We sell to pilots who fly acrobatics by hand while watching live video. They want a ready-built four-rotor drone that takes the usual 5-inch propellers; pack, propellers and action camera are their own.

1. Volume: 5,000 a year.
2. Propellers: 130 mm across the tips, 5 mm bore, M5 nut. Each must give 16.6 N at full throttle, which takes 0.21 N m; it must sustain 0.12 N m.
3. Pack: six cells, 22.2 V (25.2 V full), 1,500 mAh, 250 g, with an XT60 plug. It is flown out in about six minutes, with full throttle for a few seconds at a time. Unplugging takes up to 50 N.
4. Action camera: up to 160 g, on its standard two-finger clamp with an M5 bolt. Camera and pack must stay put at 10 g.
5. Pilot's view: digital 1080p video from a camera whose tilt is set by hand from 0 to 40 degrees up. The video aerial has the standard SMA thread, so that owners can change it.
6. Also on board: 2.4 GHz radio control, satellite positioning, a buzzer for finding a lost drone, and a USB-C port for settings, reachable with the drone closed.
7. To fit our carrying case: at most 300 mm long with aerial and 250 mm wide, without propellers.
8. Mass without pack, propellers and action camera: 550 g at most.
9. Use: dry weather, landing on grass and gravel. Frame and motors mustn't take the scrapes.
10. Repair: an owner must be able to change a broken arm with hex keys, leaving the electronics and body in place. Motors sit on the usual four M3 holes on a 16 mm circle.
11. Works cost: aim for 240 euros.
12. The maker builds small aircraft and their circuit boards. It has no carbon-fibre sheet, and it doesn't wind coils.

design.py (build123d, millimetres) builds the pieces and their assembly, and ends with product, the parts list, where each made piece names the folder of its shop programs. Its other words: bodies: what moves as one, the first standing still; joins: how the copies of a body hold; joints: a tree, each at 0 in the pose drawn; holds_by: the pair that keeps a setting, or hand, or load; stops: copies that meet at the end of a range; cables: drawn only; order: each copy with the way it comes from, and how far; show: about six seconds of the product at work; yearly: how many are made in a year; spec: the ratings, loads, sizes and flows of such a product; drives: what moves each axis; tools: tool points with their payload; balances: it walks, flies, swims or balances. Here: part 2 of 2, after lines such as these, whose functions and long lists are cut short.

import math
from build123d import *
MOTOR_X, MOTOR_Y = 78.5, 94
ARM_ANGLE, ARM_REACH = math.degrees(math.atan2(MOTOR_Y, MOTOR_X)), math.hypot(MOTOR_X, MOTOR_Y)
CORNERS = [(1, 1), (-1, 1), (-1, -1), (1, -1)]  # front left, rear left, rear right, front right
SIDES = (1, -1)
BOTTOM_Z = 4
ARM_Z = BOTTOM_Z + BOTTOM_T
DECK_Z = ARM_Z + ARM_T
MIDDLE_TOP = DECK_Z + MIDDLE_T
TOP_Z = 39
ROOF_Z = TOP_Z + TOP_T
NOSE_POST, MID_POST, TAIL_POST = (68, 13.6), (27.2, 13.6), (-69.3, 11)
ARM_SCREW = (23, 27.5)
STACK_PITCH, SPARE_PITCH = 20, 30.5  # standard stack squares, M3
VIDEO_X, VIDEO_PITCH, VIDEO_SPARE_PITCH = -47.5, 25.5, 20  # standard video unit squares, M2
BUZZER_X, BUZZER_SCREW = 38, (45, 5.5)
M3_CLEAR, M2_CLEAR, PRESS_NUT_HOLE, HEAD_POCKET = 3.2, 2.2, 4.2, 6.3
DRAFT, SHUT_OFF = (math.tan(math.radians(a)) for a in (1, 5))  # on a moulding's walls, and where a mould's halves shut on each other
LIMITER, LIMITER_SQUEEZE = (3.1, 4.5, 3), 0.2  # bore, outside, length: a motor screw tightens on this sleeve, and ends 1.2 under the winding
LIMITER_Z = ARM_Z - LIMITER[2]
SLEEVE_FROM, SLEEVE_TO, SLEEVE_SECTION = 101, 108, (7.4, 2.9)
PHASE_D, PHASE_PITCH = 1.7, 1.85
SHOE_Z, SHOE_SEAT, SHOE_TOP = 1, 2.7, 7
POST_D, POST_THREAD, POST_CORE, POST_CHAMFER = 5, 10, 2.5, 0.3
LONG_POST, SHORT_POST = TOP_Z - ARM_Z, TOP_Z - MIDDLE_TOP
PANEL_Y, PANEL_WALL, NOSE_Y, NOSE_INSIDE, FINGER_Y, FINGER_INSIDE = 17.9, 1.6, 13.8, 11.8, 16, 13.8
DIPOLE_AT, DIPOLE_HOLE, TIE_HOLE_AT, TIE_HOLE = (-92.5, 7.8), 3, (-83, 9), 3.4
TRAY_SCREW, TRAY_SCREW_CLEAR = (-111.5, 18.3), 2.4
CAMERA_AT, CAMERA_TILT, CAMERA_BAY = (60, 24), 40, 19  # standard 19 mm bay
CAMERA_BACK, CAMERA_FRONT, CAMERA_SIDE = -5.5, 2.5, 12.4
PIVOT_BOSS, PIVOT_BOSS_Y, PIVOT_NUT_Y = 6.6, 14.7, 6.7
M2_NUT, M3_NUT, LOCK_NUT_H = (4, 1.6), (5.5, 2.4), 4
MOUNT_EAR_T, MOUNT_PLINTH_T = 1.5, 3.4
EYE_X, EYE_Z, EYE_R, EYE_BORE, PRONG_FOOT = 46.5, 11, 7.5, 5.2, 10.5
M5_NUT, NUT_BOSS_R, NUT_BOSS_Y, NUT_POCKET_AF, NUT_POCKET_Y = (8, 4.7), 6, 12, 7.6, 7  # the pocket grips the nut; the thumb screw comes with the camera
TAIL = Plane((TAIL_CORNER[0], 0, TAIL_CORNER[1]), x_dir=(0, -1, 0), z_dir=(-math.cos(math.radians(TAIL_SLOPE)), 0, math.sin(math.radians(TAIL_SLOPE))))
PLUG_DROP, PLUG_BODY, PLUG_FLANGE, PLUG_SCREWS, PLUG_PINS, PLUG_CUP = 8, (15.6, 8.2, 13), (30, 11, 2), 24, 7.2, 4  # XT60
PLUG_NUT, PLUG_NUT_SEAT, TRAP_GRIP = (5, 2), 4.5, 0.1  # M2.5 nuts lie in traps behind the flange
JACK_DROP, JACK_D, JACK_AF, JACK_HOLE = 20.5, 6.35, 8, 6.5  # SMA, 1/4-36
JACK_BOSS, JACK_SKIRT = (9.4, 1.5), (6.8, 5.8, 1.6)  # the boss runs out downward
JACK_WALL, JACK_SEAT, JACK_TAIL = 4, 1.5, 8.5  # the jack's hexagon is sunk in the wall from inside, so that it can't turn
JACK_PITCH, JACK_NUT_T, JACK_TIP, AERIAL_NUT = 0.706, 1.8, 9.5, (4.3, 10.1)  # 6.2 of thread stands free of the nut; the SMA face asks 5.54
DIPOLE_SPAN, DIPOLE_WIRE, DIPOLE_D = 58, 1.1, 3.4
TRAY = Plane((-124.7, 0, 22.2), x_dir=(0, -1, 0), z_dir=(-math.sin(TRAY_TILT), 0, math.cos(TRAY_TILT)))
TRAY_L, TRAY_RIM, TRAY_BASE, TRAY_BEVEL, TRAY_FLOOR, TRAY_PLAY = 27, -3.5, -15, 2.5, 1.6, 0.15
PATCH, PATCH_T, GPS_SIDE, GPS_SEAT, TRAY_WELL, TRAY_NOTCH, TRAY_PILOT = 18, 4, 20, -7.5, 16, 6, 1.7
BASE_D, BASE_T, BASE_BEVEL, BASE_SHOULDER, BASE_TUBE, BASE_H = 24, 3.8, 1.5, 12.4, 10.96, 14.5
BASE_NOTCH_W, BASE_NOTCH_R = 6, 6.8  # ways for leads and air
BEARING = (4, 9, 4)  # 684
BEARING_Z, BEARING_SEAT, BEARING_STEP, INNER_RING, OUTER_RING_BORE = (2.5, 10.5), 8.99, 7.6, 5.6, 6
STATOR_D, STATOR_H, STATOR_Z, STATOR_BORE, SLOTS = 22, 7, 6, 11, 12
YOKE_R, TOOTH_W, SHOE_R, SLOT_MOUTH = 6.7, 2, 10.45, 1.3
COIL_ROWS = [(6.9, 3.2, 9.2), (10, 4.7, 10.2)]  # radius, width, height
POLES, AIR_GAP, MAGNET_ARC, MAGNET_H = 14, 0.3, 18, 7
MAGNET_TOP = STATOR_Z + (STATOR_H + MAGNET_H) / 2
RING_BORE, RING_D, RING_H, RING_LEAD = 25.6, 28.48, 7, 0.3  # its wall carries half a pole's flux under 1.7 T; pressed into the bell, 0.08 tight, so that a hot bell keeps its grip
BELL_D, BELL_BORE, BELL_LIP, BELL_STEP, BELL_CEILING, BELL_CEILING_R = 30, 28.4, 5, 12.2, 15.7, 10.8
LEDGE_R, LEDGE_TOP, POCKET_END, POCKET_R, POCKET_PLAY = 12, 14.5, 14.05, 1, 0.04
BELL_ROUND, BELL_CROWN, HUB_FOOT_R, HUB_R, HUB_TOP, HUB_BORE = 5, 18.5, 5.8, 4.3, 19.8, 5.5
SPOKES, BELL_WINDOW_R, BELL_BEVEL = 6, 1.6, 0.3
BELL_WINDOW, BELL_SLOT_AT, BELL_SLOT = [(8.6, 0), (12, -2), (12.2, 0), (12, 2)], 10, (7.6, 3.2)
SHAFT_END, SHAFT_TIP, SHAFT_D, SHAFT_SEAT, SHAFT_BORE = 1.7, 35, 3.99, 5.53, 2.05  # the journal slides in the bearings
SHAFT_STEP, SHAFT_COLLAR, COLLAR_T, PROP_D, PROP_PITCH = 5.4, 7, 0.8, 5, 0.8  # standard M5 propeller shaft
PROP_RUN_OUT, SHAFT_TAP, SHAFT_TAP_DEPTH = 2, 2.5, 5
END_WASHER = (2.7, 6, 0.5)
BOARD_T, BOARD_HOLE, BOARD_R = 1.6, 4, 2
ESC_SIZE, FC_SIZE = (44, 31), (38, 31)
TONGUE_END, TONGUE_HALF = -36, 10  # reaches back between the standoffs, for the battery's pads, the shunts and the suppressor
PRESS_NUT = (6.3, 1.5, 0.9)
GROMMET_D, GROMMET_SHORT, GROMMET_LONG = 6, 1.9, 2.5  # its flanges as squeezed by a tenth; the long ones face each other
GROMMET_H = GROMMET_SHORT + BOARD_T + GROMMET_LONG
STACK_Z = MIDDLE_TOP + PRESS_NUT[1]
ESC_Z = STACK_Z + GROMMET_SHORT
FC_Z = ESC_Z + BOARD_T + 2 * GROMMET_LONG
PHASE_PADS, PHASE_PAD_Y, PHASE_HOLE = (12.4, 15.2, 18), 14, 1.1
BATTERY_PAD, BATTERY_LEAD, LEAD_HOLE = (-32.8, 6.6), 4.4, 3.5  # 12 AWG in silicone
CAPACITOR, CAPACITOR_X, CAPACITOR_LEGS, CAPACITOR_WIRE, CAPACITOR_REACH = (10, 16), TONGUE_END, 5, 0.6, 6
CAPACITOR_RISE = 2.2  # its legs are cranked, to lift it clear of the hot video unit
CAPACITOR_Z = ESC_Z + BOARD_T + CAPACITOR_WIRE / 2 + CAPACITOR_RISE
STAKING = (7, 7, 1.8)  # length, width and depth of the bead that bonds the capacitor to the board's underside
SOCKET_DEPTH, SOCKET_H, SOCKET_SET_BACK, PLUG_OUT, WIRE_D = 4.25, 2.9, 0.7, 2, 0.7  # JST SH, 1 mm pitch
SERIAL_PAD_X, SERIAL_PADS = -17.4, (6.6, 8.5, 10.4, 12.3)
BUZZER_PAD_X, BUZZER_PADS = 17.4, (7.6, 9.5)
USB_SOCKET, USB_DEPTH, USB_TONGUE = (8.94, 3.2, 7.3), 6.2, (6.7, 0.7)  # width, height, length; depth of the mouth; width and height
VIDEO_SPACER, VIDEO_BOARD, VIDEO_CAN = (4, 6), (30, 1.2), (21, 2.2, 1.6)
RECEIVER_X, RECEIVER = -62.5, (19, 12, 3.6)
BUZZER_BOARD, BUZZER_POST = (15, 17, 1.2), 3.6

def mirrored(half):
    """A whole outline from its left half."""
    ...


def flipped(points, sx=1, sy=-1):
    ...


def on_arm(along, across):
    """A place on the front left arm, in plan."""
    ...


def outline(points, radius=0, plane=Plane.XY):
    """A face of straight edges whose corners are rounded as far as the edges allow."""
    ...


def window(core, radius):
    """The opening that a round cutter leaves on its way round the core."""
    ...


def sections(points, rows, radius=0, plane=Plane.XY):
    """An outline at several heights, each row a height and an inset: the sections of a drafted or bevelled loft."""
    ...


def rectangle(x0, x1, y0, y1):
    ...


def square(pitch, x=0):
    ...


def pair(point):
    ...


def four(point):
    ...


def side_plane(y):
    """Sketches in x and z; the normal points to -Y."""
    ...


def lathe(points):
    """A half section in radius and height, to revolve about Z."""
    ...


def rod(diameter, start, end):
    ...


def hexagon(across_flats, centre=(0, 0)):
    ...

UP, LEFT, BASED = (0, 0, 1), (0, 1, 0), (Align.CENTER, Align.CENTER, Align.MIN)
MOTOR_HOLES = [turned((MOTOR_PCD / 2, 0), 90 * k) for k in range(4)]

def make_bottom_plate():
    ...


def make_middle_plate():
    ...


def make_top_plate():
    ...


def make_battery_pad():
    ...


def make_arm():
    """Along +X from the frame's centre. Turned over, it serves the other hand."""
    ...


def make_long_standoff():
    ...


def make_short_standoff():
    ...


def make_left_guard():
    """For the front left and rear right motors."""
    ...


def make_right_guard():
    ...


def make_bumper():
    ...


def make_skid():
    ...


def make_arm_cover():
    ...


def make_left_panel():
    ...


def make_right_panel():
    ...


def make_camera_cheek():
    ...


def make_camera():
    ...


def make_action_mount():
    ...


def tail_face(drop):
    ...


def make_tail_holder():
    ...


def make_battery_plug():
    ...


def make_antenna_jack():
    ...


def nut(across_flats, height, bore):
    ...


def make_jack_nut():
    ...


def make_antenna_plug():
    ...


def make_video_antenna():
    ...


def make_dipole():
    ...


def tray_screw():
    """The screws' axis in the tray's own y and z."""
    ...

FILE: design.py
def tray_rooms():
    """The module's pocket, the well under it and the notch for its lead: outline, floor."""
    return [(rectangle(-GPS_SIDE / 2, GPS_SIDE / 2, -GPS_SIDE / 2, GPS_SIDE / 2), GPS_SEAT), (rectangle(-TRAY_WELL / 2, TRAY_WELL / 2, -TRAY_WELL / 2, TRAY_WELL / 2), TRAY_BASE + TRAY_FLOOR),
            (rectangle(-TRAY_NOTCH / 2, TRAY_NOTCH / 2, 0, TRAY_L / 2 + 1), GPS_SEAT - 0.5)]


def make_positioning_tray():
    end, (y, z) = TRAY_L / 2, tray_screw()
    side = [(end - 0.3, TRAY_RIM), (end, TRAY_BASE + TRAY_BEVEL), (end - TRAY_BEVEL, TRAY_BASE)]
    with BuildPart() as tray:
        extrude(outline(side + flipped(side[::-1], -1, 1), plane=Plane.YZ), FINGER_INSIDE, both=True)
        for points, floor in tray_rooms():
            loft(sections(points, [(floor, -TRAY_PLAY), (TRAY_RIM, -TRAY_PLAY - (TRAY_RIM - floor) * DRAFT * 0.6)]), ruled=True, mode=Mode.SUBTRACT)
        for s in SIDES:
            add(rod(TRAY_PILOT, (s * (TRAY_WELL / 2 - 1), y, z), (s * FINGER_INSIDE, y, z)), mode=Mode.SUBTRACT)
    return tray.part


def make_positioning_module():
    with BuildPart() as module:
        extrude(outline(rectangle(-PATCH / 2, PATCH / 2, -PATCH / 2, PATCH / 2), 1.2), PATCH_T, (0, 0, -1))
        extrude(outline(rectangle(-GPS_SIDE / 2, GPS_SIDE / 2, -GPS_SIDE / 2, GPS_SIDE / 2), 1, Plane.XY.offset(GPS_SEAT)), -PATCH_T - GPS_SEAT, UP)
        Cylinder(0.9, 0.4, align=BASED)
    return module.part


# ---- Motor
def make_motor_base():
    seat, step, (low, high), c = BEARING_SEAT / 2, BEARING_STEP / 2, BEARING_Z, 0.3
    section = [(seat + c, 0), (BASE_D / 2 - BASE_BEVEL, 0), (BASE_D / 2, BASE_BEVEL), (BASE_D / 2, BASE_T), (BASE_SHOULDER / 2, BASE_T), (BASE_SHOULDER / 2, STATOR_Z),
               (BASE_TUBE / 2, STATOR_Z), (BASE_TUBE / 2, BASE_H - c), (BASE_TUBE / 2 - c, BASE_H), (seat + c, BASE_H), (seat, BASE_H - c), (seat, high), (step, high),
               (step, low + BEARING[2]), (seat, low + BEARING[2]), (seat, c)]
    with BuildPart() as base:
        revolve(lathe(section), Axis.Z)
        with BuildSketch():
            with PolarLocations(BASE_NOTCH_R + BASE_D / 4, 4, 45):
                RectangleRounded(BASE_D / 2, BASE_NOTCH_W, 1.6)
        extrude(amount=BASE_T, mode=Mode.SUBTRACT)
        with Locations(*MOTOR_HOLES):
            Hole(1.5)
    return base.part


def make_stator_stack():
    with BuildPart() as stack:
        with BuildSketch(Plane.XY.offset(STATOR_Z)):
            Circle(STATOR_D / 2)
            Circle(SHOE_R, mode=Mode.SUBTRACT)
            with PolarLocations(SHOE_R, SLOTS, 180 / SLOTS):
                Rectangle(3, SLOT_MOUTH, mode=Mode.SUBTRACT)
            with PolarLocations((YOKE_R + SHOE_R) / 2, SLOTS):
                Rectangle(SHOE_R - YOKE_R + 0.4, TOOTH_W)
            Circle(YOKE_R)
            Circle(STATOR_BORE / 2, mode=Mode.SUBTRACT)
        extrude(amount=STATOR_H)
    return stack.part


def make_winding():
    middle = STATOR_Z + STATOR_H / 2
    with BuildPart() as coil:
        loft([outline(rectangle(-w / 2, w / 2, middle - h / 2, middle + h / 2), w * 0.42, Plane.YZ.offset(r)) for r, w, h in COIL_ROWS], ruled=True)
        with Locations((0, 0, middle)):
            Box(2 * STATOR_D, TOOTH_W, STATOR_H, mode=Mode.SUBTRACT)
    with BuildPart() as winding:
        with PolarLocations(0, SLOTS):
            add(coil.part)
        revolve(lathe(rectangle(8.4, 9.4, BASE_T + 0.4, BASE_T + 1.2)), Axis.Z)  # the links between the coils
    return winding.part


def magnet_pocket(less=0):
    """Round the first magnet, and open toward the axis. Less a cutter's radius, it is the cutter's path."""
    half = math.radians(MAGNET_ARC / 2)
    ends = [(x, x * math.tan(half) + (POCKET_PLAY - less) / math.cos(half)) for x in (LEDGE_R - 1.8 + less, POCKET_END - less)]
    return Rot(0, 0, MAGNET_ARC / 2) * outline(mirrored(ends), POCKET_R - less)


def make_bell():
    r, shoulder = BELL_D / 2, BELL_CROWN - BELL_ROUND
    with BuildPart() as bell:
        with BuildSketch(Plane.XZ):
            with BuildLine():
                Polyline((r - BELL_ROUND, BELL_CROWN), (HUB_FOOT_R, BELL_CROWN), (HUB_R, HUB_TOP), (HUB_BORE / 2, HUB_TOP), (HUB_BORE / 2, BELL_CEILING), (BELL_CEILING_R, BELL_CEILING),
                         (LEDGE_R, LEDGE_TOP), (LEDGE_R, BELL_STEP), (BELL_BORE / 2, BELL_STEP), (BELL_BORE / 2, BELL_LIP + 0.3), (BELL_BORE / 2 + 0.3, BELL_LIP), (r, BELL_LIP), (r, shoulder))
                RadiusArc((r, shoulder), (r - BELL_ROUND, BELL_CROWN), -BELL_ROUND)
            make_face()
        revolve(axis=Axis.Z)
        with BuildSketch(Plane.XY.offset(BELL_STEP)):
            with PolarLocations(0, POLES):
                add(magnet_pocket())
        extrude(amount=MAGNET_TOP - BELL_STEP, mode=Mode.SUBTRACT)
        with BuildSketch(Plane.XY.offset(LEDGE_TOP)):
            with PolarLocations(0, SPOKES):
                add(window(BELL_WINDOW, BELL_WINDOW_R))
            with PolarLocations(BELL_SLOT_AT, SPOKES, 180 / SPOKES):
                SlotOverall(*BELL_SLOT)
        extrude(amount=HUB_TOP, mode=Mode.SUBTRACT)
        walls = bell.faces(Select.LAST).filter_by(lambda face: abs(face.normal_at().Z) < 0.01 and face.bounding_box().max.Z > BELL_CEILING + 0.5)
        chamfer(walls.edges().filter_by(lambda edge: edge.bounding_box().min.Z > BELL_CEILING + 0.5), BELL_BEVEL)
    return bell.part


def tube(bore, outside, length, z=0):
    with BuildPart() as part:
        revolve(lathe(rectangle(bore / 2, outside / 2, z, z + length)), Axis.Z)
    return part.part


def make_flux_ring():
    bore, r, foot = RING_BORE / 2, RING_D / 2, BELL_STEP - RING_H
    with BuildPart() as ring:
        revolve(lathe([(bore, foot), (r, foot), (r, BELL_STEP - 2 * RING_LEAD), (r - RING_LEAD, BELL_STEP), (bore, BELL_STEP)]), Axis.Z)
    return ring.part


def make_magnet():
    with BuildPart() as magnet:
        revolve(lathe(rectangle(STATOR_D / 2 + AIR_GAP, RING_BORE / 2, MAGNET_TOP - MAGNET_H, MAGNET_TOP)), Axis.Z, MAGNET_ARC)
    return magnet.part


def make_shaft():
    c, collar = 0.3, BELL_CEILING - COLLAR_T
    section = [(SHAFT_TAP / 2, SHAFT_END), (SHAFT_D / 2 - c, SHAFT_END), (SHAFT_D / 2, SHAFT_END + c), (SHAFT_D / 2, BASE_H), (SHAFT_STEP / 2, BASE_H), (SHAFT_STEP / 2, collar),
               (SHAFT_COLLAR / 2, collar), (SHAFT_COLLAR / 2, BELL_CEILING), (SHAFT_SEAT / 2, BELL_CEILING), (SHAFT_SEAT / 2, HUB_TOP - 0.5), (PROP_D / 2, HUB_TOP - 0.2),
               (PROP_D / 2, SHAFT_TIP - 0.5), (PROP_D / 2 - 0.5, SHAFT_TIP), (SHAFT_BORE / 2, SHAFT_TIP), (SHAFT_BORE / 2, SHAFT_END + SHAFT_TAP_DEPTH), (SHAFT_TAP / 2, SHAFT_END + SHAFT_TAP_DEPTH)]
    with BuildPart() as shaft:
        revolve(lathe(section), Axis.Z)
    return shaft.part


def make_o_ring():
    with BuildPart() as ring:
        Torus(BEARING[0] / 2 + 0.5, 0.5)
    return ring.part


# ---- Boards and what hangs on them
def board_outline(size, tongue=False):
    x, y = size[0] / 2, size[1] / 2
    return outline(mirrored([(TONGUE_END, TONGUE_HALF), (-x, TONGUE_HALF)] * tongue + [(-x, y), (x, y)]), BOARD_R)


def board(size, tongue=False):
    with BuildPart() as part:
        extrude(board_outline(size, tongue), BOARD_T, UP)
        with Locations(*square(STACK_PITCH)):
            Hole(BOARD_HOLE / 2)
    return part.part


def make_speed_controller():
    bare = board(ESC_SIZE, tongue=True)
    with BuildPart() as part:
        add(bare)
        with Locations(*pair(BATTERY_PAD)):
            Hole(LEAD_HOLE / 2)
        with Locations(*[place for x in PHASE_PADS for place in four((x, PHASE_PAD_Y))]):
            Hole(PHASE_HOLE / 2)
    return part.part


def make_flight_controller():
    return board(FC_SIZE)


def make_grommet():
    short, long = ([(1.5, 0), (GROMMET_D / 2 - 0.4, 0), (GROMMET_D / 2, 0.4), (GROMMET_D / 2, flange), (BOARD_HOLE / 2, flange)] for flange in (GROMMET_SHORT, GROMMET_LONG))
    with BuildPart() as grommet:
        revolve(lathe(short + [(r, GROMMET_H - z) for r, z in reversed(long)]), Axis.Z)
    return grommet.part


def make_socket(ways):
    """Its mouth is at x = 0 and looks to +X."""
    with BuildPart() as socket:
        extrude(outline(rectangle(-SOCKET_DEPTH, 0, -ways / 2 - 1, ways / 2 + 1)), SOCKET_H, UP)
        extrude(outline(rectangle(-3, 0, -ways / 2 - 0.3, ways / 2 + 0.3), plane=Plane.XY.offset(0.5)), SOCKET_H - 1, UP, mode=Mode.SUBTRACT)
    return socket.part


def make_plug(ways):
    with BuildPart() as plug:
        extrude(outline(rectangle(-3, 0, -ways / 2 - 0.32, ways / 2 + 0.32), plane=Plane.XY.offset(0.5)), SOCKET_H - 1, UP)
        extrude(outline(rectangle(0, PLUG_OUT, -ways / 2 - 1, ways / 2 + 1), plane=Plane.XY.offset(0.1)), SOCKET_H - 0.2, UP)
    return plug.part


def make_usb_socket():
    """Its mouth is at y = 0 and looks to -Y."""
    width, high, length = USB_SOCKET
    with BuildPart() as socket:
        with BuildSketch(Plane.XZ):
            with Locations((0, high / 2)):
                RectangleRounded(width, high, 1.3)
        extrude(amount=-length)
        with BuildSketch(Plane.XZ):
            with Locations((0, high / 2)):
                RectangleRounded(width - 0.6, high - 0.6, 1)
                RectangleRounded(*USB_TONGUE, 0.2, mode=Mode.SUBTRACT)
        extrude(amount=-USB_DEPTH, mode=Mode.SUBTRACT)
    return socket.part


def make_capacitor():
    d, length = CAPACITOR
    with BuildPart() as capacitor:
        revolve(outline([(0, 0), (0, d / 2 - 0.5), (-0.5, d / 2), (-1.8, d / 2), (-2.4, d / 2 - 0.4), (-3, d / 2), (0.5 - length, d / 2), (-length, d / 2 - 0.5), (-length, 0)]), Axis.X)
        for s in SIDES:
            with BuildLine(side_plane(s * CAPACITOR_LEGS / 2)) as leg:
                FilletPolyline((0, 0), (1, 0), (1 + CAPACITOR_RISE, -CAPACITOR_RISE), (CAPACITOR_REACH, -CAPACITOR_RISE), radius=1)
            sweep(Face(Wire.make_circle(CAPACITOR_WIRE / 2, Plane((0, s * CAPACITOR_LEGS / 2, 0), z_dir=(1, 0, 0)))), leg.line)
    return capacitor.part


def make_capacitor_bond():
    """A bead under the board's end that cradles the can, about the capacitor's own origin."""
    (length, width, depth), (d, can), underside = STAKING, CAPACITOR, ESC_Z - CAPACITOR_Z
    with BuildPart() as bead:
        extrude(outline(rectangle(-length / 2, length / 2, -width / 2, width / 2), 1.5, Plane.XY.offset(underside)), depth, (0, 0, -1))
        add(rod(d, (0, 0, 0), (-can, 0, 0)), mode=Mode.SUBTRACT)
    return bead.part


def make_video_unit():
    (side, thick), (can, above, below) = VIDEO_BOARD, VIDEO_CAN
    with BuildPart() as unit:
        extrude(outline(rectangle(-side / 2, side / 2, -side / 2, side / 2), 2), thick, UP)
        extrude(outline(rectangle(-can / 2, can / 2, -can / 2, can / 2), 1.5, Plane.XY.offset(-below)), below + thick + above, UP)
        with Locations(*square(VIDEO_PITCH)):
            Hole(M2_CLEAR / 2)
    return unit.part


def make_receiver():
    with BuildPart() as receiver:
        Box(*RECEIVER, align=BASED)
        fillet(receiver.edges().filter_by(Axis.X), 0.8)
    return receiver.part


def make_buzzer_board():
    length, width, thick = BUZZER_BOARD
    posts = [(x - BUZZER_X, y) for x, y in pair(BUZZER_SCREW)]
    with BuildPart() as unit:
        extrude(outline(rectangle(-5, length - 5, -width / 2, width / 2), 1.5, Plane.XY.offset(BUZZER_POST)), thick, UP)
        add(rod(8.5, (0, 0, 0.4), (0, 0, BUZZER_POST)))
        with Locations(*posts):
            Cylinder(1.8, BUZZER_POST, align=BASED)
            Hole(1)
    return unit.part


def make_wire_sleeve():
    w, h = SLEEVE_SECTION
    with BuildPart() as sleeve:
        with BuildSketch(Plane.YZ.offset(SLEEVE_FROM)):
            with Locations((0, h / 2)):
                RectangleRounded(w, h, 1.2)
                RectangleRounded(w - 0.6, h - 0.6, 0.9, mode=Mode.SUBTRACT)
        extrude(amount=SLEEVE_TO - SLEEVE_FROM)
    return sleeve.part


# ---- Standard fasteners
def button_screw(d, length):
    """ISO 7380."""
    head, high, key = {3: (5.7, 1.65, 2), 2.5: (4.7, 1.4, 1.5)}[d]
    with BuildPart() as screw:
        with BuildSketch(Plane.XZ):
            with BuildLine():
                Polyline((head * 0.22, high), (0, high), (0, -length), (d * 0.38, -length), (d / 2, d * 0.12 - length), (d / 2, 0), (head / 2, 0), (head / 2, 0.25))
                RadiusArc((head / 2, 0.25), (head * 0.22, high), -head / 2)
            make_face()
        revolve(axis=Axis.Z)
        extrude(outline(hexagon(key), plane=Plane.XY.offset(0.5)), high, UP, mode=Mode.SUBTRACT)
    return screw.part


def pan_screw(d, length, head=4, high=1.6, point=0.24):
    """ISO 7045, or with a long point a thread-forming screw."""
    tip = 0.2 if point > 1 else d * 0.38
    with BuildPart() as screw:
        revolve(lathe([(0, -length), (tip, -length), (d / 2, point - length), (d / 2, 0), (head / 2, 0), (head / 2, high * 0.45), (head * 0.3, high), (0, high)]), Axis.Z)
        with Locations((0, 0, high)):
            Box(head * 0.5, 0.5, high, mode=Mode.SUBTRACT)
            Box(0.5, head * 0.5, high, mode=Mode.SUBTRACT)
    return screw.part


def make_lock_nut():
    """ISO 10511."""
    body = nut(*M3_NUT, 3)
    with BuildPart() as part:
        add(body)
        revolve(lathe([(1.5, M3_NUT[1]), (2.6, M3_NUT[1]), (2.6, LOCK_NUT_H - 0.4), (2.2, LOCK_NUT_H), (1.5, LOCK_NUT_H)]), Axis.Z)
    return part.part


def make_press_nut():
    d, high, shank = PRESS_NUT
    with BuildPart() as part:
        revolve(lathe([(1.5, -shank), (PRESS_NUT_HOLE / 2, -shank), (PRESS_NUT_HOLE / 2, 0), (d / 2, 0), (d / 2, high), (1.5, high)]), Axis.Z)
    return part.part


# ---- Places
def at(points, z, down=False):
    return [Pos(x, y, z) * Rot(180 * down, 0, 0) for x, y in points]


def facing(x, y, z):
    """For a screw or nut whose own +Z points outboard."""
    return Pos(x, y, z) * Rot(-math.copysign(90, y), 0, 0)


MOTORS = at(four((MOTOR_X, MOTOR_Y)), DECK_Z)
ARM_TURNS = [math.degrees(math.atan2(j * MOTOR_Y, i * MOTOR_X)) for i, j in CORNERS]
ARMS = [Rot(0, 0, turn) * (Pos(0, 0, ARM_Z) if i == j else Pos(0, 0, DECK_Z) * Rot(180, 0, 0)) for turn, (i, j) in zip(ARM_TURNS, CORNERS)]
ON_ARMS = [Rot(0, 0, turn) * Pos(0, 0, DECK_Z) for turn in ARM_TURNS]
CAMERA = Pos(CAMERA_AT[0], 0, CAMERA_AT[1])
PLUG, JACK = Location(tail_face(PLUG_DROP)), Location(tail_face(JACK_DROP))
HARNESS_SOCKETS = [Pos(size[0] / 2 - SOCKET_SET_BACK, 0, z + BOARD_T) for size, z in ((ESC_SIZE, ESC_Z), (FC_SIZE, FC_Z))]
VIDEO_SOCKET = Pos(SOCKET_SET_BACK - FC_SIZE[0] / 2, 0, FC_Z + BOARD_T) * Rot(0, 0, 180)
VIDEO_Z = ARM_Z + VIDEO_SPACER[1]
END_POSTS = pair(NOSE_POST) + pair(TAIL_POST)

if __name__ == "__main__":
    arm, cover, sleeve, left_guard, right_guard = make_arm(), make_arm_cover(), make_wire_sleeve(), make_left_guard(), make_right_guard()
    long_post, short_post, press_nut, grommet, cheek = make_long_standoff(), make_short_standoff(), make_press_nut(), make_grommet(), make_camera_cheek()
    base, stack, winding, bell, flux_ring, magnet, shaft = make_motor_base(), make_stator_stack(), make_winding(), make_bell(), make_flux_ring(), make_magnet(), make_shaft()
    inner, outer = tube(BEARING[0], INNER_RING, BEARING[2]), tube(OUTER_RING_BORE, BEARING[1], BEARING[2])
    o_ring, washer, spacer, limiter = make_o_ring(), tube(*END_WASHER), tube(M2_CLEAR, *VIDEO_SPACER), tube(*LIMITER)
    m3 = {length: button_screw(3, length) for length in (8, 12, 14, 20, 30)}
    m2 = {length: pan_screw(2, length) for length in (6, 8, 12)}
    end_screw, tapping, lock_nut, m2_nut = button_screw(2.5, 4), pan_screw(2.2, 9.5, 4.2, 1.83, 1.76), make_lock_nut(), nut(*M2_NUT, 2)
    socket, plug, plug_screw, plug_nut = make_socket(8), make_plug(8), button_screw(2.5, 10), nut(*PLUG_NUT, 2.5)
    washer_z = SHAFT_END - END_WASHER[2]
    assembly = Compound(children=[
        Pos(0, 0, BOTTOM_Z) * make_bottom_plate(),  # Bottom plate-1
        *[place * arm for place in ARMS],  # Arm
        Pos(0, 0, DECK_Z) * make_middle_plate(),  # Middle plate-1
        *[place * press_nut for place in at(four(ARM_SCREW) + square(STACK_PITCH), MIDDLE_TOP)],  # Press nut
        *[place * m3[14] for place in at(four(ARM_SCREW), BOTTOM_Z, True)],  # Arm screw
        *[place * m3[30] for place in at(square(STACK_PITCH), BOTTOM_Z, True)],  # Stack screw
        *[place * short_post for place in at(four(MID_POST), MIDDLE_TOP)],  # Short standoff
        *[place * m3[20] for place in at(four(MID_POST), BOTTOM_Z, True)],  # Root screw
        *[place * long_post for place in at(END_POSTS, ARM_Z)],  # Long standoff
        Location() * make_bumper(),  # Bumper-1
        Location() * make_skid(),  # Skid-1
        *[place * m3[12] for place in at(END_POSTS, SHOE_SEAT, True)],  # Shoe screw
        *[Pos(i * MOTOR_X, i * MOTOR_Y, 0) * Rot(0, 0, 90 - 90 * i) * left_guard for i in SIDES],  # Left guard
        *[Pos(-i * MOTOR_X, i * MOTOR_Y, 0) * Rot(0, 0, 90 + 90 * i) * right_guard for i in SIDES],  # Right guard
        *[motor * place * limiter for motor in MOTORS for place in at(MOTOR_HOLES, LIMITER_Z - DECK_Z)],  # Guard sleeve
        *[motor * place * m3[12] for motor in MOTORS for place in at(MOTOR_HOLES, LIMITER_Z - DECK_Z, True)],  # Motor screw
        *[motor * base for motor in MOTORS],  # Motor base
        *[motor * stack for motor in MOTORS],  # Stator stack
        *[motor * winding for motor in MOTORS],  # Winding
        *[motor * Pos(0, 0, z) * outer for motor in MOTORS for z in BEARING_Z],  # Bearing outer ring
        *[motor * Pos(0, 0, z) * inner for motor in MOTORS for z in BEARING_Z],  # Bearing inner ring
        *[motor * bell for motor in MOTORS],  # Bell
        *[motor * flux_ring for motor in MOTORS],  # Flux ring
        *[motor * Rot(0, 0, 360 * k / POLES) * magnet for motor in MOTORS for k in range(POLES)],  # Magnet
        *[motor * shaft for motor in MOTORS],  # Shaft
        *[motor * Pos(0, 0, (SHAFT_END + BEARING_Z[0]) / 2) * o_ring for motor in MOTORS],  # Shaft O-ring
        *[motor * Pos(0, 0, washer_z) * washer for motor in MOTORS],  # Shaft washer
        *[motor * Pos(0, 0, washer_z) * Rot(180, 0, 0) * end_screw for motor in MOTORS],  # Shaft screw
        *[place * cover for place in ON_ARMS],  # Arm cover
        *[place * sleeve for place in ON_ARMS],  # Wire sleeve
        Pos(0, 0, ESC_Z) * make_speed_controller(),  # Speed controller-1
        Pos(0, 0, FC_Z) * make_flight_controller(),  # Flight controller-1
        *[place * grommet for k in (0, 1) for place in at(square(STACK_PITCH), STACK_Z + 2 * k * GROMMET_H, k)],  # Grommet
        *[place * lock_nut for place in at(square(STACK_PITCH), STACK_Z + 2 * GROMMET_H)],  # Stack nut
        Pos(CAPACITOR_X, 0, CAPACITOR_Z) * make_capacitor(),  # Capacitor-1
        Pos(CAPACITOR_X, 0, CAPACITOR_Z) * make_capacitor_bond(),  # Capacitor bond-1
        *[place * socket for place in HARNESS_SOCKETS],  # Harness socket
        *[place * plug for place in HARNESS_SOCKETS],  # Harness plug
        VIDEO_SOCKET * make_socket(6),  # Video socket-1
        VIDEO_SOCKET * make_plug(6),  # Video plug-1
        Pos(0, -FC_SIZE[1] / 2, FC_Z + BOARD_T) * make_usb_socket(),  # USB socket-1
        Pos(VIDEO_X, 0, VIDEO_Z) * make_video_unit(),  # Video unit-1
        *[place * spacer for place in at(square(VIDEO_PITCH, VIDEO_X), ARM_Z)],  # Video spacer
        *[place * m2[12] for place in at(square(VIDEO_PITCH, VIDEO_X), BOTTOM_Z, True)],  # Video screw
        *[place * m2_nut for place in at(square(VIDEO_PITCH, VIDEO_X), VIDEO_Z + VIDEO_BOARD[1])],  # Video nut
        Pos(RECEIVER_X, 0, ARM_Z) * make_receiver(),  # Receiver-1
        Pos(BUZZER_X, 0, ARM_Z) * make_buzzer_board(),  # Buzzer board-1
        *[place * m2[6] for place in at(pair(BUZZER_SCREW), BOTTOM_Z, True)],  # Buzzer screw
        Location() * make_left_panel(),  # Left panel-1
        Location() * make_right_panel(),  # Right panel-1
        CAMERA * make_camera(),  # Camera-1
        *[CAMERA * Rot(turn, 0, 0) * cheek for turn in (0, 180)],  # Camera cheek
        *[CAMERA * facing(0, s * PIVOT_NUT_Y, 0) * m2_nut for s in SIDES],  # Camera nut
        *[CAMERA * facing(0, s * PIVOT_BOSS_Y, 0) * m2[8] for s in SIDES],  # Camera screw
        Location() * make_tail_holder(),  # Tail holder-1
        PLUG * make_battery_plug(),  # Battery plug-1
        *[PLUG * Pos(s * PLUG_SCREWS / 2, 0, PLUG_FLANGE[2]) * plug_screw for s in SIDES],  # Plug screw
        *[PLUG * Pos(s * PLUG_SCREWS / 2, 0, -PLUG_NUT_SEAT) * Rot(180, 0, 30) * plug_nut for s in SIDES],  # Plug nut
        JACK * make_antenna_jack(),  # Antenna jack-1
        JACK * Pos(0, 0, JACK_BOSS[1]) * make_jack_nut(),  # Jack nut-1
        JACK * make_antenna_plug(),  # Antenna plug-1
        JACK * make_video_antenna(),  # Video antenna-1
        Pos(DIPOLE_AT[0], 0, DIPOLE_AT[1]) * make_dipole(),  # Dipole-1
        Location(TRAY) * make_positioning_tray(),  # Positioning tray-1
        Location(TRAY) * make_positioning_module(),  # Positioning module-1
        *[facing(TRAY_SCREW[0], s * FINGER_Y, TRAY_SCREW[1]) * tapping for s in SIDES],  # Tray screw
        Pos(0, 0, TOP_Z) * make_top_plate(),  # Top plate-1
        Pos(0, 0, ROOF_Z) * make_battery_pad(),  # Battery pad-1
        Pos(0, 0, ROOF_Z) * make_action_mount(),  # Action mount-1
        facing(EYE_X, NUT_POCKET_Y, ROOF_Z + EYE_Z) * nut(*M5_NUT, 5),  # Mount nut-1
        *[place * m3[8] for place in at(pair(NOSE_POST) + pair(MID_POST), ROOF_Z + MOUNT_EAR_T) + at(four(MID_POST)[1:3] + pair(TAIL_POST), ROOF_Z)],  # Top screw
    ])


# ---- The product
def copies(name, numbers):
    return [f"{name}-{n}" for n in (range(1, numbers + 1) if isinstance(numbers, int) else numbers)]


def of_motor(name, motor, each=1):
    return copies(name, range(motor * each + 1, motor * each + each + 1))


def made(name, material, finish, **more):
    return {name: {"folder": name.lower().replace(" ", "_"), "material": material, "finish": finish, **more}}


def bought(name, what, finish=None, **more):
    return {name: {"bought": what, **({"finish": finish} if finish else {}), **more}}


def thread(male, d, pitch, z0, z1, x=0, y=0):
    return {"male": male, "d": d, "pitch": pitch, "from": [x, y, z0], "to": [x, y, z1]}


def post_threads(length):
    return [thread(False, 3, 0.5, 0, POST_THREAD), thread(False, 3, 0.5, length, length - POST_THREAD)]


def put(names, way=None, travel=60, **more):
    return {"put": [names] if isinstance(names, str) else names, **({"from": list(way), "travel": travel} if way else {}), **more}


def wire(d, colour, *points):
    """Each point is a place and the way the wire runs there; a third item names a body other than the frame."""
    return {"d": d, "finish": f"{colour} rubber", "through": [[p[2] if len(p) > 2 else "frame", list(p[0]), list(p[1])] for p in points]}


def phase_wire(corner, k):
    """From a pad under the speed controller, out through the hood, over the press nut and down the arm into the winding."""
    (i, j), across, lying = corner, (1 - k) * PHASE_PITCH, DECK_Z + SLEEVE_SECTION[1] / 2 - 0.25

    def here(along, aside, z, rise=0, swing=0):
        (x, y), (dx, dy) = on_arm(along, aside), on_arm(1, swing)
        return (i * x, j * y, z), (i * dx, j * dy, rise)

    start = ((i * PHASE_PADS[k], j * PHASE_PAD_Y, ESC_Z - PHASE_D / 2), (i * 0.5, j * 0.87, 0))
    return wire(PHASE_D, "black", start, here(28, across - 1.3, ESC_Z - PHASE_D / 2 + 0.2, 0.1, 0.1), here(36, across - 0.3, STACK_Z + 2.1, -0.08, 0.08),
                here(45.8, across, DECK_Z + 2.5, -0.4), here(55, across, DECK_Z + 1), here(96, across, DECK_Z + 1), here(SLEEVE_FROM + 1, across, lying),
                here(SLEEVE_TO - 0.5, across + 0.3, lying, swing=0.12), here(ARM_REACH - 9.1, across * 0.95 + 0.85, DECK_Z + BASE_T + 0.4, 1.2))


def battery_lead(side, colour):
    """Up from its pad, and in an arch clear of the capacitor: slack enough to lift the tail off its standoffs."""
    cup = PLUG * Pos(-side * PLUG_PINS / 2, 0, -PLUG_BODY[2] - PLUG_CUP)
    x, y = BATTERY_PAD
    return wire(BATTERY_LEAD, colour, ((x, side * y, ESC_Z + BOARD_T), (-0.15, 0, 1)), ((-47, side * 6.2, 34), (-1, -side * 0.1, 0)), ((-67, side * PLUG_PINS / 2, 30.8), (-1, 0, 0)),
                (cup.position, TAIL.z_dir))


def harness_wire(k, colour):
    (low, high), y = ((place * Pos(PLUG_OUT, 0, SOCKET_H / 2)).position for place in HARNESS_SOCKETS), k - 3.5
    return wire(WIRE_D, colour, ((low.X, y, low.Z), (1, 0, 0)), ((low.X + 3.6, y, (low.Z + high.Z) / 2), UP), ((low.X, y, high.Z), (-1, 0, 0)), ((high.X, y, high.Z), (-1, 0, 0)))

def video_wire(k, colour):
    start, y = (VIDEO_SOCKET * Pos(PLUG_OUT, 0, SOCKET_H / 2)).position, 2.5 - k
    return wire(WIRE_D, colour, ((start.X, y, start.Z), (-1, 0, 0)), ((-27, y, 30.2), (-1, 0, 0.05)), ((-50, y, 29.6), (-1, 0, -0.1)), ((-56, y, VIDEO_Z + VIDEO_BOARD[1] + VIDEO_CAN[1]), (0, 0, -1)))


def serial_start(side, k):
    """From a pad on the flight controller, inside the standoff and outside the battery lead."""
    return [((SERIAL_PAD_X, side * SERIAL_PADS[k], FC_Z + BOARD_T + WIRE_D / 2), (-1, -side * 0.2, 0.2)), ((-27, side * (7.8 + 0.8 * k), 30.4), (-1, side * 0.1, 0)),
            ((-36, side * (9.8 + 0.9 * k), 29), (-1, side * 0.1, -0.3)), ((-46, side * (9.6 + 0.9 * k), 25), (-1, -side * 0.15, -0.4))]


def receiver_wire(k, colour):
    return wire(WIRE_D, colour, *serial_start(1, k), ((-58, 4.6 + 0.9 * k, 20.6), (-1, -0.45, -0.25)), ((-67.5, 1.8 + 0.9 * k, ARM_Z + RECEIVER[2]), (0, 0, -1)))


def positioning_wire(k, colour):
    y = 1.35 - 0.9 * k
    end = TRAY.from_local_coords((-y, GPS_SIDE / 2, GPS_SEAT + 1.6))
    return wire(WIRE_D, colour, *serial_start(-1, k), ((-68, y - 3.6, 22.6), (-1, 0.1, -0.1)), ((-84, y - 3.4, 20.8), (-1, 0, -0.1)), ((-96, y, 20.6), (-1, 0, 0)), ((-103.4, y, 25.2), (-0.5, 0, 0.87)),
                ((-107.6, y, 28.2), (-1, 0, 0)), (end, -TRAY.y_dir))


def buzzer_wire(k, colour):
    return wire(WIRE_D, colour, ((BUZZER_PAD_X, BUZZER_PADS[k], FC_Z + BOARD_T + WIRE_D / 2), (1, -0.1, 0.1)), ((28, 6.4 + k, 29), (1, -0.1, -0.2)),
                ((37, 5.4 + k, ARM_Z + BUZZER_POST + BUZZER_BOARD[2]), (0, 0, -1)))


DOWN, RIGHT = (0, 0, -1), (0, -1, 0)
ROTORS = ["front left rotor", "rear left rotor", "rear right rotor", "front right rotor"]
SENSES = [-1, 1, -1, 1]  # diagonal pairs turn the same way
RATED_TORQUE, PEAK_TORQUE, THRUST = 0.12, 0.21, 16.6  # 1800 KV gives 0.0053 N m an ampere, at 23 A and at 40 A; newtons from a five-inch propeller
GUARDS = ["Left guard-1", "Right guard-1", "Left guard-2", "Right guard-2"]
SERIAL_COLOURS = ["red", "black", "yellow", "white"]
CARBON, GREEN, BLACK, ANODISED = "#2b2c2f plastic", "#6fdc2a plastic", "#17181a plastic", "#141416 anodised"
PLATED = {"finish": "nickel", "material": "bolt steel 23MnB4"}


def motor_steps(m):
    one = lambda name: of_motor(name, m)
    rings = list(zip(of_motor("Bearing outer ring", m, 2), of_motor("Bearing inner ring", m, 2)))
    # Each finished rotor is balanced in two planes to ISO 21940 G6.3 (0.03 g mm) with epoxy putty between the magnets; the few milligrams aren't drawn
    return [{"group": f"rotor {m + 1}", "steps": [put(one("Bell")), put(one("Flux ring"), DOWN, 15), put(of_motor("Magnet", m, POLES), DOWN, 15), put(one("Shaft"), DOWN, 40)]},
            # A tube through the empty lower seat backs the upper inner ring as the shaft goes in. The lower bearing follows, pushed on both rings, with the base's flange in a collet
            {"group": f"motor {m + 1}", "steps": [put(one("Motor base")), put(list(rings[1]), UP, 15), put(one("Stator stack") + one("Winding"), UP, 20), put(f"@rotor {m + 1}", UP, 30),
                                                  put(list(rings[0]), DOWN, 15), put(one("Shaft O-ring"), DOWN, 10), put(one("Shaft washer"), DOWN, 10), put(one("Shaft screw"), DOWN, 15)]},
            {"group": f"guard {m + 1}", "steps": [put(GUARDS[m]), put(of_motor("Guard sleeve", m, 4), UP, 10)]},
            put(f"@guard {m + 1}", DOWN, 20), put(f"@motor {m + 1}", UP, 30), put(of_motor("Motor screw", m, 4), DOWN, 25)]


def board_steps(name, first, *more):
    return {"group": name.lower(), "steps": [put(f"{name}-1"), put(copies("Grommet", range(first, first + 4)), UP, 15), *more]}


product = {
    "name": "Five-inch freestyle FPV quadcopter",
    "yearly": 5000,
    "pieces": {
        **made("Bottom plate", "phenolic laminate", CARBON), **made("Middle plate", "phenolic laminate", CARBON), **made("Top plate", "phenolic laminate", CARBON),
        **made("Arm", "phenolic laminate", CARBON), **made("Battery pad", "rubber EPDM", "#303134 rubber"),
        **made("Long standoff", "aluminium 6061-T6", ANODISED, threads=post_threads(LONG_POST)),
        **made("Short standoff", "aluminium 6061-T6", ANODISED, threads=post_threads(SHORT_POST)),
        **made("Left guard", "TPU", GREEN), **made("Right guard", "TPU", GREEN), **made("Bumper", "TPU", GREEN), **made("Skid", "TPU", GREEN),
        **made("Arm cover", "PC", "#25303c plastic"), **made("Left panel", "PC-ABS", BLACK), **made("Right panel", "PC-ABS", BLACK),
        **made("Camera cheek", "TPU", BLACK), **made("Action mount", "TPU", BLACK), **made("Tail holder", "TPU", "#22282d plastic"), **made("Positioning tray", "TPU", BLACK),
        **made("Motor base", "aluminium 7075-T6", ANODISED, threads=[thread(False, 3, 0.5, 0, BASE_T, x, y) for x, y in MOTOR_HOLES]),
        **made("Bell", "aluminium 7075-T6", ANODISED), **made("Flux ring", "mild steel S235", "nickel"),
        **made("Shaft", "stainless steel 420", "stainless steel",
               threads=[thread(True, PROP_D, PROP_PITCH, SHAFT_TIP, HUB_TOP + PROP_RUN_OUT), thread(False, SHAFT_TAP, 0.45, SHAFT_END, SHAFT_END + SHAFT_TAP_DEPTH)]),
        **made("Speed controller", "FR4", "black plastic"), **made("Flight controller", "FR4", "green plastic"),
        **bought("Stator stack", "wound brushless motor stator 2207, 12 slots, 1800 KV, 25 V 40 A", "dark grey steel", material="electrical steel M270-35A", grams=7.5),
        **bought("Winding", "wound brushless motor stator 2207, 12 slots, 1800 KV, 25 V 40 A", "copper", material="copper", grams=5.5),
        **bought("Magnet", "arc magnet N52H 7 x 3.8 x 1.5", "nickel", material="neodymium", grams=0.3),
        **bought("Bearing outer ring", "BEARING 684"), **bought("Bearing inner ring", "BEARING 684"),
        **bought("Shaft O-ring", "ORING 4x1"), **bought("Shaft washer", "ISO7089 M2.5", "brass"), **bought("Shaft screw", "ISO7380 M2.5x4", **PLATED),
        **bought("Press nut", "CLINCH M3", "blackened steel"), **bought("Stack nut", "ISO10511 M3"), **bought("Video nut", "ISO4032 M2"), **bought("Camera nut", "ISO4032 M2"),
        # Every machine screw without a lock nut goes in with medium thread locker, which is not listed as a join
        **bought("Top screw", "ISO7380 M3x8", **PLATED), **bought("Shoe screw", "ISO7380 M3x12", **PLATED), **bought("Motor screw", "ISO7380 M3x12", **PLATED), **bought("Arm screw", "ISO7380 M3x14", **PLATED),
        **bought("Root screw", "ISO7380 M3x20", **PLATED), **bought("Stack screw", "ISO7380 M3x30", **PLATED),
        **bought("Buzzer screw", "ISO7045 M2x6"), **bought("Camera screw", "ISO7045 M2x8"), **bought("Video screw", "ISO7045 M2x12", "blackened steel"),
        **bought("Plug screw", "ISO7380 M2.5x10", **PLATED), **bought("Plug nut", "ISO4032 M2.5"), **bought("Mount nut", "ISO4032 M5", "blackened steel"),
        **bought("Tray screw", "TAPPING 2.2x9.5", "blackened steel"),
        **bought("Grommet", "silicone grommet M3 for a 4 mm hole", "yellow rubber", material="silicone", grams=0.13),
        **bought("Guard sleeve", "compression limiter for M3, 3.1 x 4.5 x 3", "stainless steel", material="stainless steel 304", grams=0.2),
        **bought("Video spacer", "nylon spacer 2.2 x 4 x 6", BLACK, material="PA6", grams=0.06),
        **bought("Wire sleeve", "heat-shrink sleeve 6 mm", "black rubber", material="rubber", grams=0.05),
        **bought("Capacitor", "electrolytic capacitor 470 uF 35 V, low ESR", BLACK, grams=2),
        **bought("Capacitor bond", "RTV silicone staking adhesive for circuit boards", "white rubber", material="silicone", grams=0.1),
        **bought("Harness socket", "JST SH socket, 8 ways, side entry", "white plastic", material="PA6", grams=0.15),
        **bought("Harness plug", "JST SH plug, 8 ways", "white plastic", material="PA6", grams=0.1),
        **bought("Video socket", "JST SH socket, 6 ways, side entry", "white plastic", material="PA6", grams=0.12),
        **bought("Video plug", "JST SH plug, 6 ways", "white plastic", material="PA6", grams=0.08),
        **bought("USB socket", "USB-C socket for circuit boards", "nickel", material="stainless steel 304", grams=0.4),
        **bought("Video unit", "digital video transmitter 1080p, 3.7 to 13.2 V 5 W", "aluminium", grams=5.1),
        **bought("Camera", "digital FPV camera, 1/2 inch sensor", BLACK, grams=3.1),
        **bought("Receiver", "radio receiver 2.4 GHz, 5 V 0.3 W, sleeved", "dark green plastic", grams=1.2),
        **bought("Dipole", "T dipole antenna 2.4 GHz, rubber sleeved", "black rubber", material="rubber", grams=1),
        **bought("Buzzer board", "buzzer module 5 V 0.15 W", BLACK, grams=2,
                 threads=[thread(False, 2, 0.4, 0, BUZZER_POST + BUZZER_BOARD[2], x - BUZZER_X, y) for x, y in pair(BUZZER_SCREW)]),
        **bought("Positioning module", "satellite positioning module with 18 mm patch antenna, 5 V 0.2 W", "#d9b98a plastic", grams=7),
        **bought("Battery plug", "XT60 panel plug, male, 60 A", "#2a2a2c plastic", material="PA6", grams=5.5),
        **bought("Antenna jack", "SMA bulkhead jack with coaxial tail", "gold", material="brass", grams=2.5, threads=[thread(True, JACK_D, JACK_PITCH, JACK_TIP, 0)]),
        **bought("Jack nut", "SMA nut 1/4-36", "gold", material="brass", grams=0.35, threads=[thread(False, JACK_D, JACK_PITCH, 0, JACK_NUT_T)]),
        **bought("Antenna plug", "video antenna 5.8 GHz with SMA plug", "gold", material="brass", grams=1, threads=[thread(False, JACK_D, JACK_PITCH, AERIAL_NUT[0], JACK_TIP)]),
        **bought("Video antenna", "video antenna 5.8 GHz with SMA plug", BLACK, grams=4)},
    "bodies": {
        "frame": ["Bottom plate-1"],
        **{name: [c for piece, each in (("Shaft", 1), ("Bell", 1), ("Flux ring", 1), ("Magnet", POLES), ("Bearing inner ring", 2), ("Shaft O-ring", 1), ("Shaft washer", 1), ("Shaft screw", 1))
                  for c in of_motor(piece, m, each)] for m, name in enumerate(ROTORS)},
        "camera": ["Camera-1", *copies("Camera cheek", 2), *copies("Camera nut", 2), *copies("Camera screw", 2)]},
    "joins": [
        *[[c, "Middle plate-1", "press"] for c in copies("Press nut", 8)],
        *[[c, guard, "press"] for m, guard in enumerate(GUARDS) for c in of_motor("Guard sleeve", m, 4)], ["Mount nut-1", "Action mount-1", "press"],
        # The outer rings are a light press against their shoulders, with retaining compound as well
        *[[c, f"Motor base-{m + 1}", "press"] for m in range(4) for c in of_motor("Bearing outer ring", m, 2)],
        # The inner rings slide on the shaft, so that the rotor comes off by hand; the end screw's O-ring preloads them against its shoulder
        *[[c, f"Flux ring-{m + 1}", "glue"] for m in range(4) for c in of_motor("Magnet", m, POLES)],
        *[[f"{a}-{n}", f"{b}-{n}", how] for n in range(1, 5)
          for a, b, how in (("Stator stack", "Motor base", "glue"), ("Flux ring", "Bell", "press"), ("Shaft", "Bell", "press"))],
        # These are stuck with adhesive tape, which peels off for a repair
        *[[f"Arm cover-{n}", f"Arm-{n}", "glue"] for n in range(1, 5)],
        ["Battery pad-1", "Top plate-1", "glue"], ["Receiver-1", "Bottom plate-1", "glue"], ["Positioning module-1", "Positioning tray-1", "glue"],
        ["Dipole-1", "Left panel-1", "press"], ["Dipole-1", "Right panel-1", "press"],
        ["Capacitor bond-1", "Capacitor-1", "glue"], ["Capacitor bond-1", "Speed controller-1", "glue"],
        ["Capacitor-1", "Speed controller-1", "solder"], ["Harness socket-1", "Speed controller-1", "solder"], ["Harness socket-2", "Flight controller-1", "solder"],
        ["Video socket-1", "Flight controller-1", "solder"], ["USB socket-1", "Flight controller-1", "solder"],
        # The plugs hold by their contacts' friction and small detents, and pull out by hand
        ["Harness plug-1", "Harness socket-1", "press"], ["Harness plug-2", "Harness socket-2", "press"], ["Video plug-1", "Video socket-1", "press"]],
    "joints": [
        *[{"name": name, "type": "hinge", "on": "frame", "moves": name, "at": list((motor * Pos(0, 0, STATOR_Z)).position), "axis": [0, 0, 1]} for name, motor in zip(ROTORS, MOTORS)],
        {"name": "camera tilt", "type": "hinge", "on": "frame", "moves": "camera", "at": list(CAMERA.position), "axis": [0, -1, 0], "range": [0, CAMERA_TILT],
         "holds_by": ["Camera cheek-1", "Left panel-1"]}],
    "stops": [{"joint": "camera tilt", "at": angle, "between": ["Camera cheek-1", "Left panel-1"]} for angle in (0, CAMERA_TILT)],
    # 39,960 rpm at 22.2 V without load. The propellers, their nuts, the battery and its straps are the owner's
    "drives": [{"joint": name, "by": [f"Stator stack-{m + 1}", f"Flux ring-{m + 1}"], "rated": RATED_TORQUE, "peak": PEAK_TORQUE, "speed": 39960 * 6, "brake": False} for m, name in enumerate(ROTORS)],
    "tools": [{"on": "Action mount-1", "at": [EYE_X, 0, ROOF_Z + EYE_Z], "payload_kg": 0.16}],
    "balances": True,
    # Rails
    #   22.2 V (25.2 full), 13 A on average and 160 A in bursts of a few seconds: the owner's six-cell pack, battery plug, two 12 AWG leads, speed controller with its capacitor
    #     and suppressor. At the drives' rated 92 A the pack is empty in a minute; the XT60 is the plug that such packs carry.
    #     Like others of its kind it has no fuse and no switch: pulling the plug cuts all drives.
    #   22.2 V, 0.4 A: speed controller to flight controller, by the eight-way harness.
    #   10 V, 0.1 A: converter on the speed controller; gate drivers and the 3.3 V of the motors' processors.
    #   9 V, 1 A: converter on the flight controller; video unit, by the six-way lead.
    #   5 V, 1 A: converter on the flight controller; receiver, positioning module, buzzer and the 3.3 V logic.
    # Motors: each has six 40 V transistors of 1.8 milliohms, a gate driver and a processor on the speed controller, and three 20 AWG wires; 40 A peak. They brake electrically and sense by back-EMF.
    # Sensors: gyro and barometer on the flight controller; current shunts on the speed controller; positioning module on serial port 4; camera by micro-coax to the video unit.
    # Stopping: the receiver on serial port 2 brings the arming switch and the failsafe.
    "cables": [
        *[phase_wire(corner, k) for corner in CORNERS for k in range(3)],
        battery_lead(1, "red"), battery_lead(-1, "black"),
        *[harness_wire(k, colour) for k, colour in enumerate(["red", "black", "orange", "blue", "white", "white", "white", "white"])],
        *[video_wire(k, colour) for k, colour in enumerate(["red", "black", "white", "grey", "brown", "yellow"])],
        *[receiver_wire(k, colour) for k, colour in enumerate(SERIAL_COLOURS)],
        *[positioning_wire(k, colour) for k, colour in enumerate(SERIAL_COLOURS)],
        *[buzzer_wire(k, colour) for k, colour in enumerate(SERIAL_COLOURS[:2])],
        # The camera's coax, a 100 mm lead, runs under the stack
        wire(1.2, "black", ((CAMERA_AT[0] + CAMERA_BACK, 0, CAMERA_AT[1]), (-1, 0, 0), "camera"), ((42, -3, 19), (-1, -0.3, -0.3)), ((24, -5.4, MIDDLE_TOP + 0.8), (-1, 0, 0)),
             ((-24, -5.4, MIDDLE_TOP + 0.8), (-1, 0, 0)), ((VIDEO_X + VIDEO_CAN[0] / 2, -5.4, VIDEO_Z + VIDEO_BOARD[1] + 1), (-1, 0, 0))),
        wire(1.2, "grey", ((VIDEO_X - VIDEO_CAN[0] / 2, -1, VIDEO_Z + VIDEO_BOARD[1] + 1), (-1, 0, 0)), ((-74, -0.5, 18.4), (-1, 0, 0.4)), ((JACK * Pos(0, 0, -JACK_TAIL)).position, TAIL.z_dir)),
        wire(1.1, "black", ((RECEIVER_X - RECEIVER[0] / 2, 3, ARM_Z + RECEIVER[2] / 2), (-1, 0, 0)), ((DIPOLE_AT[0] + DIPOLE_D / 2, 0, DIPOLE_AT[1]), (-1, 0, 0)))],
    "order": [
        put("Bottom plate-1"), put(copies("Arm", [1, 3]), UP, 20), put(copies("Arm", [2, 4]), UP, 20),
        {"group": "middle plate", "steps": [put("Middle plate-1"), put(copies("Press nut", 8), UP, 10)]}, put("@middle plate", UP, 20),
        put(copies("Arm screw", 4), DOWN, 25), put(copies("Stack screw", 4), DOWN, 40), put(copies("Short standoff", 4), UP, 30), put(copies("Root screw", 4), DOWN, 30),
        put(["Bumper-1", "Skid-1"], DOWN, 15), put(copies("Long standoff", 4), UP, 40), put(copies("Shoe screw", 4), DOWN, 20),
        *[step for m in range(4) for step in motor_steps(m)], put(copies("Wire sleeve", 4), in_place="threaded"),
        put("Receiver-1", UP, 40), put("Buzzer board-1", UP, 40), put(copies("Buzzer screw", 2), DOWN, 15),
        put(copies("Video spacer", 4), UP, 40), put("Video unit-1", UP, 40), put(copies("Video screw", 4), DOWN, 20), put(copies("Video nut", 4), UP, 30),
        board_steps("Speed controller", 1, put("Harness socket-1", UP, 10), put("Capacitor-1", UP, 15), put("Capacitor bond-1", in_place="poured"),
                    put("Harness plug-1", (1, 0, 0), 10)), put("@speed controller", UP, 40),
        board_steps("Flight controller", 5, put(["Harness socket-2", "Video socket-1", "USB socket-1"], UP, 10)), put("@flight controller", UP, 30),
        put("Harness plug-2", (1, 0, 0), 10), put("Video plug-1", path=[[-3.5, 0, 0], [0, 0, 20]]), put(copies("Stack nut", 4), UP, 20),
        put(copies("Arm cover", 4), UP, 15), put(["Left panel-1", "Right panel-1"], UP, 50),
        {"group": "left cheek", "steps": [put("Camera cheek-1"), put("Camera nut-1", RIGHT, 15)]}, {"group": "right cheek", "steps": [put("Camera cheek-2"), put("Camera nut-2", LEFT, 15)]},
        {"group": "camera", "steps": [put("Camera-1"), put("@left cheek", LEFT, 15), put("@right cheek", RIGHT, 15)]}, put("@camera", UP, 40),
        put("Camera screw-1", LEFT, 15), put("Camera screw-2", RIGHT, 15),
        # The plug goes in with its leads on. Their free ends are soldered once the tail is seated: the pads lie open from above, behind the flight controller
        {"group": "tail", "steps": [put("Tail holder-1"), put(copies("Plug nut", 2), path=[list(TAIL.z_dir * -3), [0, 0, -30]]), put("Battery plug-1", TAIL.z_dir, 25),
                                    put(copies("Plug screw", 2), TAIL.z_dir, 15), put("Antenna jack-1", path=[list(TAIL.z_dir * -(JACK_TIP + JACK_WALL + 0.5)), [0, 0, -30]]),
                                    put("Jack nut-1", TAIL.z_dir, 15)]}, put("@tail", UP, 30),
        {"group": "positioning", "steps": [put("Positioning tray-1"), put("Positioning module-1", TRAY.z_dir, 15)]}, put("@positioning", (-1, 0, 0), 40),
        put("Tray screw-1", LEFT, 15), put("Tray screw-2", RIGHT, 15),
        put("Dipole-1", LEFT, 65),  # with its lead on, it is bent and fed into both holes from inside
        {"group": "mount", "steps": [put("Action mount-1"), put("Mount nut-1", LEFT, 15)]},
        put("Top plate-1", UP, 30), put("@mount", UP, 20), put(copies("Top screw", 8), UP, 20), put("Battery pad-1", UP, 15),
        put(["Antenna plug-1", "Video antenna-1"], TAIL.z_dir, 20)],
    "show": [
        {"move": {"camera tilt": 30}, "seconds": 1},
        {"move": {name: sense * 540 for name, sense in zip(ROTORS, SENSES)}, "seconds": 1.5, "steady": True},
        {"move": {name: sense * 2520 for name, sense in zip(ROTORS, SENSES)}, "seconds": 2, "steady": True},
        {"move": {name: sense * (3600 + 360 * sense) for name, sense in zip(ROTORS, SENSES)}, "seconds": 1.2, "steady": True},
        {"move": {"camera tilt": 0}, "seconds": 0.8}],
    "spec": {"grams": 405, "volts": 22.2,
             "loads": [{"on": "Shaft-1", "newtons": THRUST, "way": list(UP)}, {"joint": ROTORS[0], "newton_metres": PEAK_TORQUE},  # the four motors are alike
                       {"on": "Battery pad-1", "newtons": 25, "way": list(DOWN)},  # a 250 g pack at ten times its weight
                       {"on": "Action mount-1", "newtons": 16, "way": list(DOWN)},  # a 160 g camera, likewise
                       {"on": "Battery plug-1", "newtons": 50, "way": list(TAIL.z_dir)}],  # unplugging
             "mates": [[shaft, "M5"] for shaft in copies("Shaft", 4)]},
}
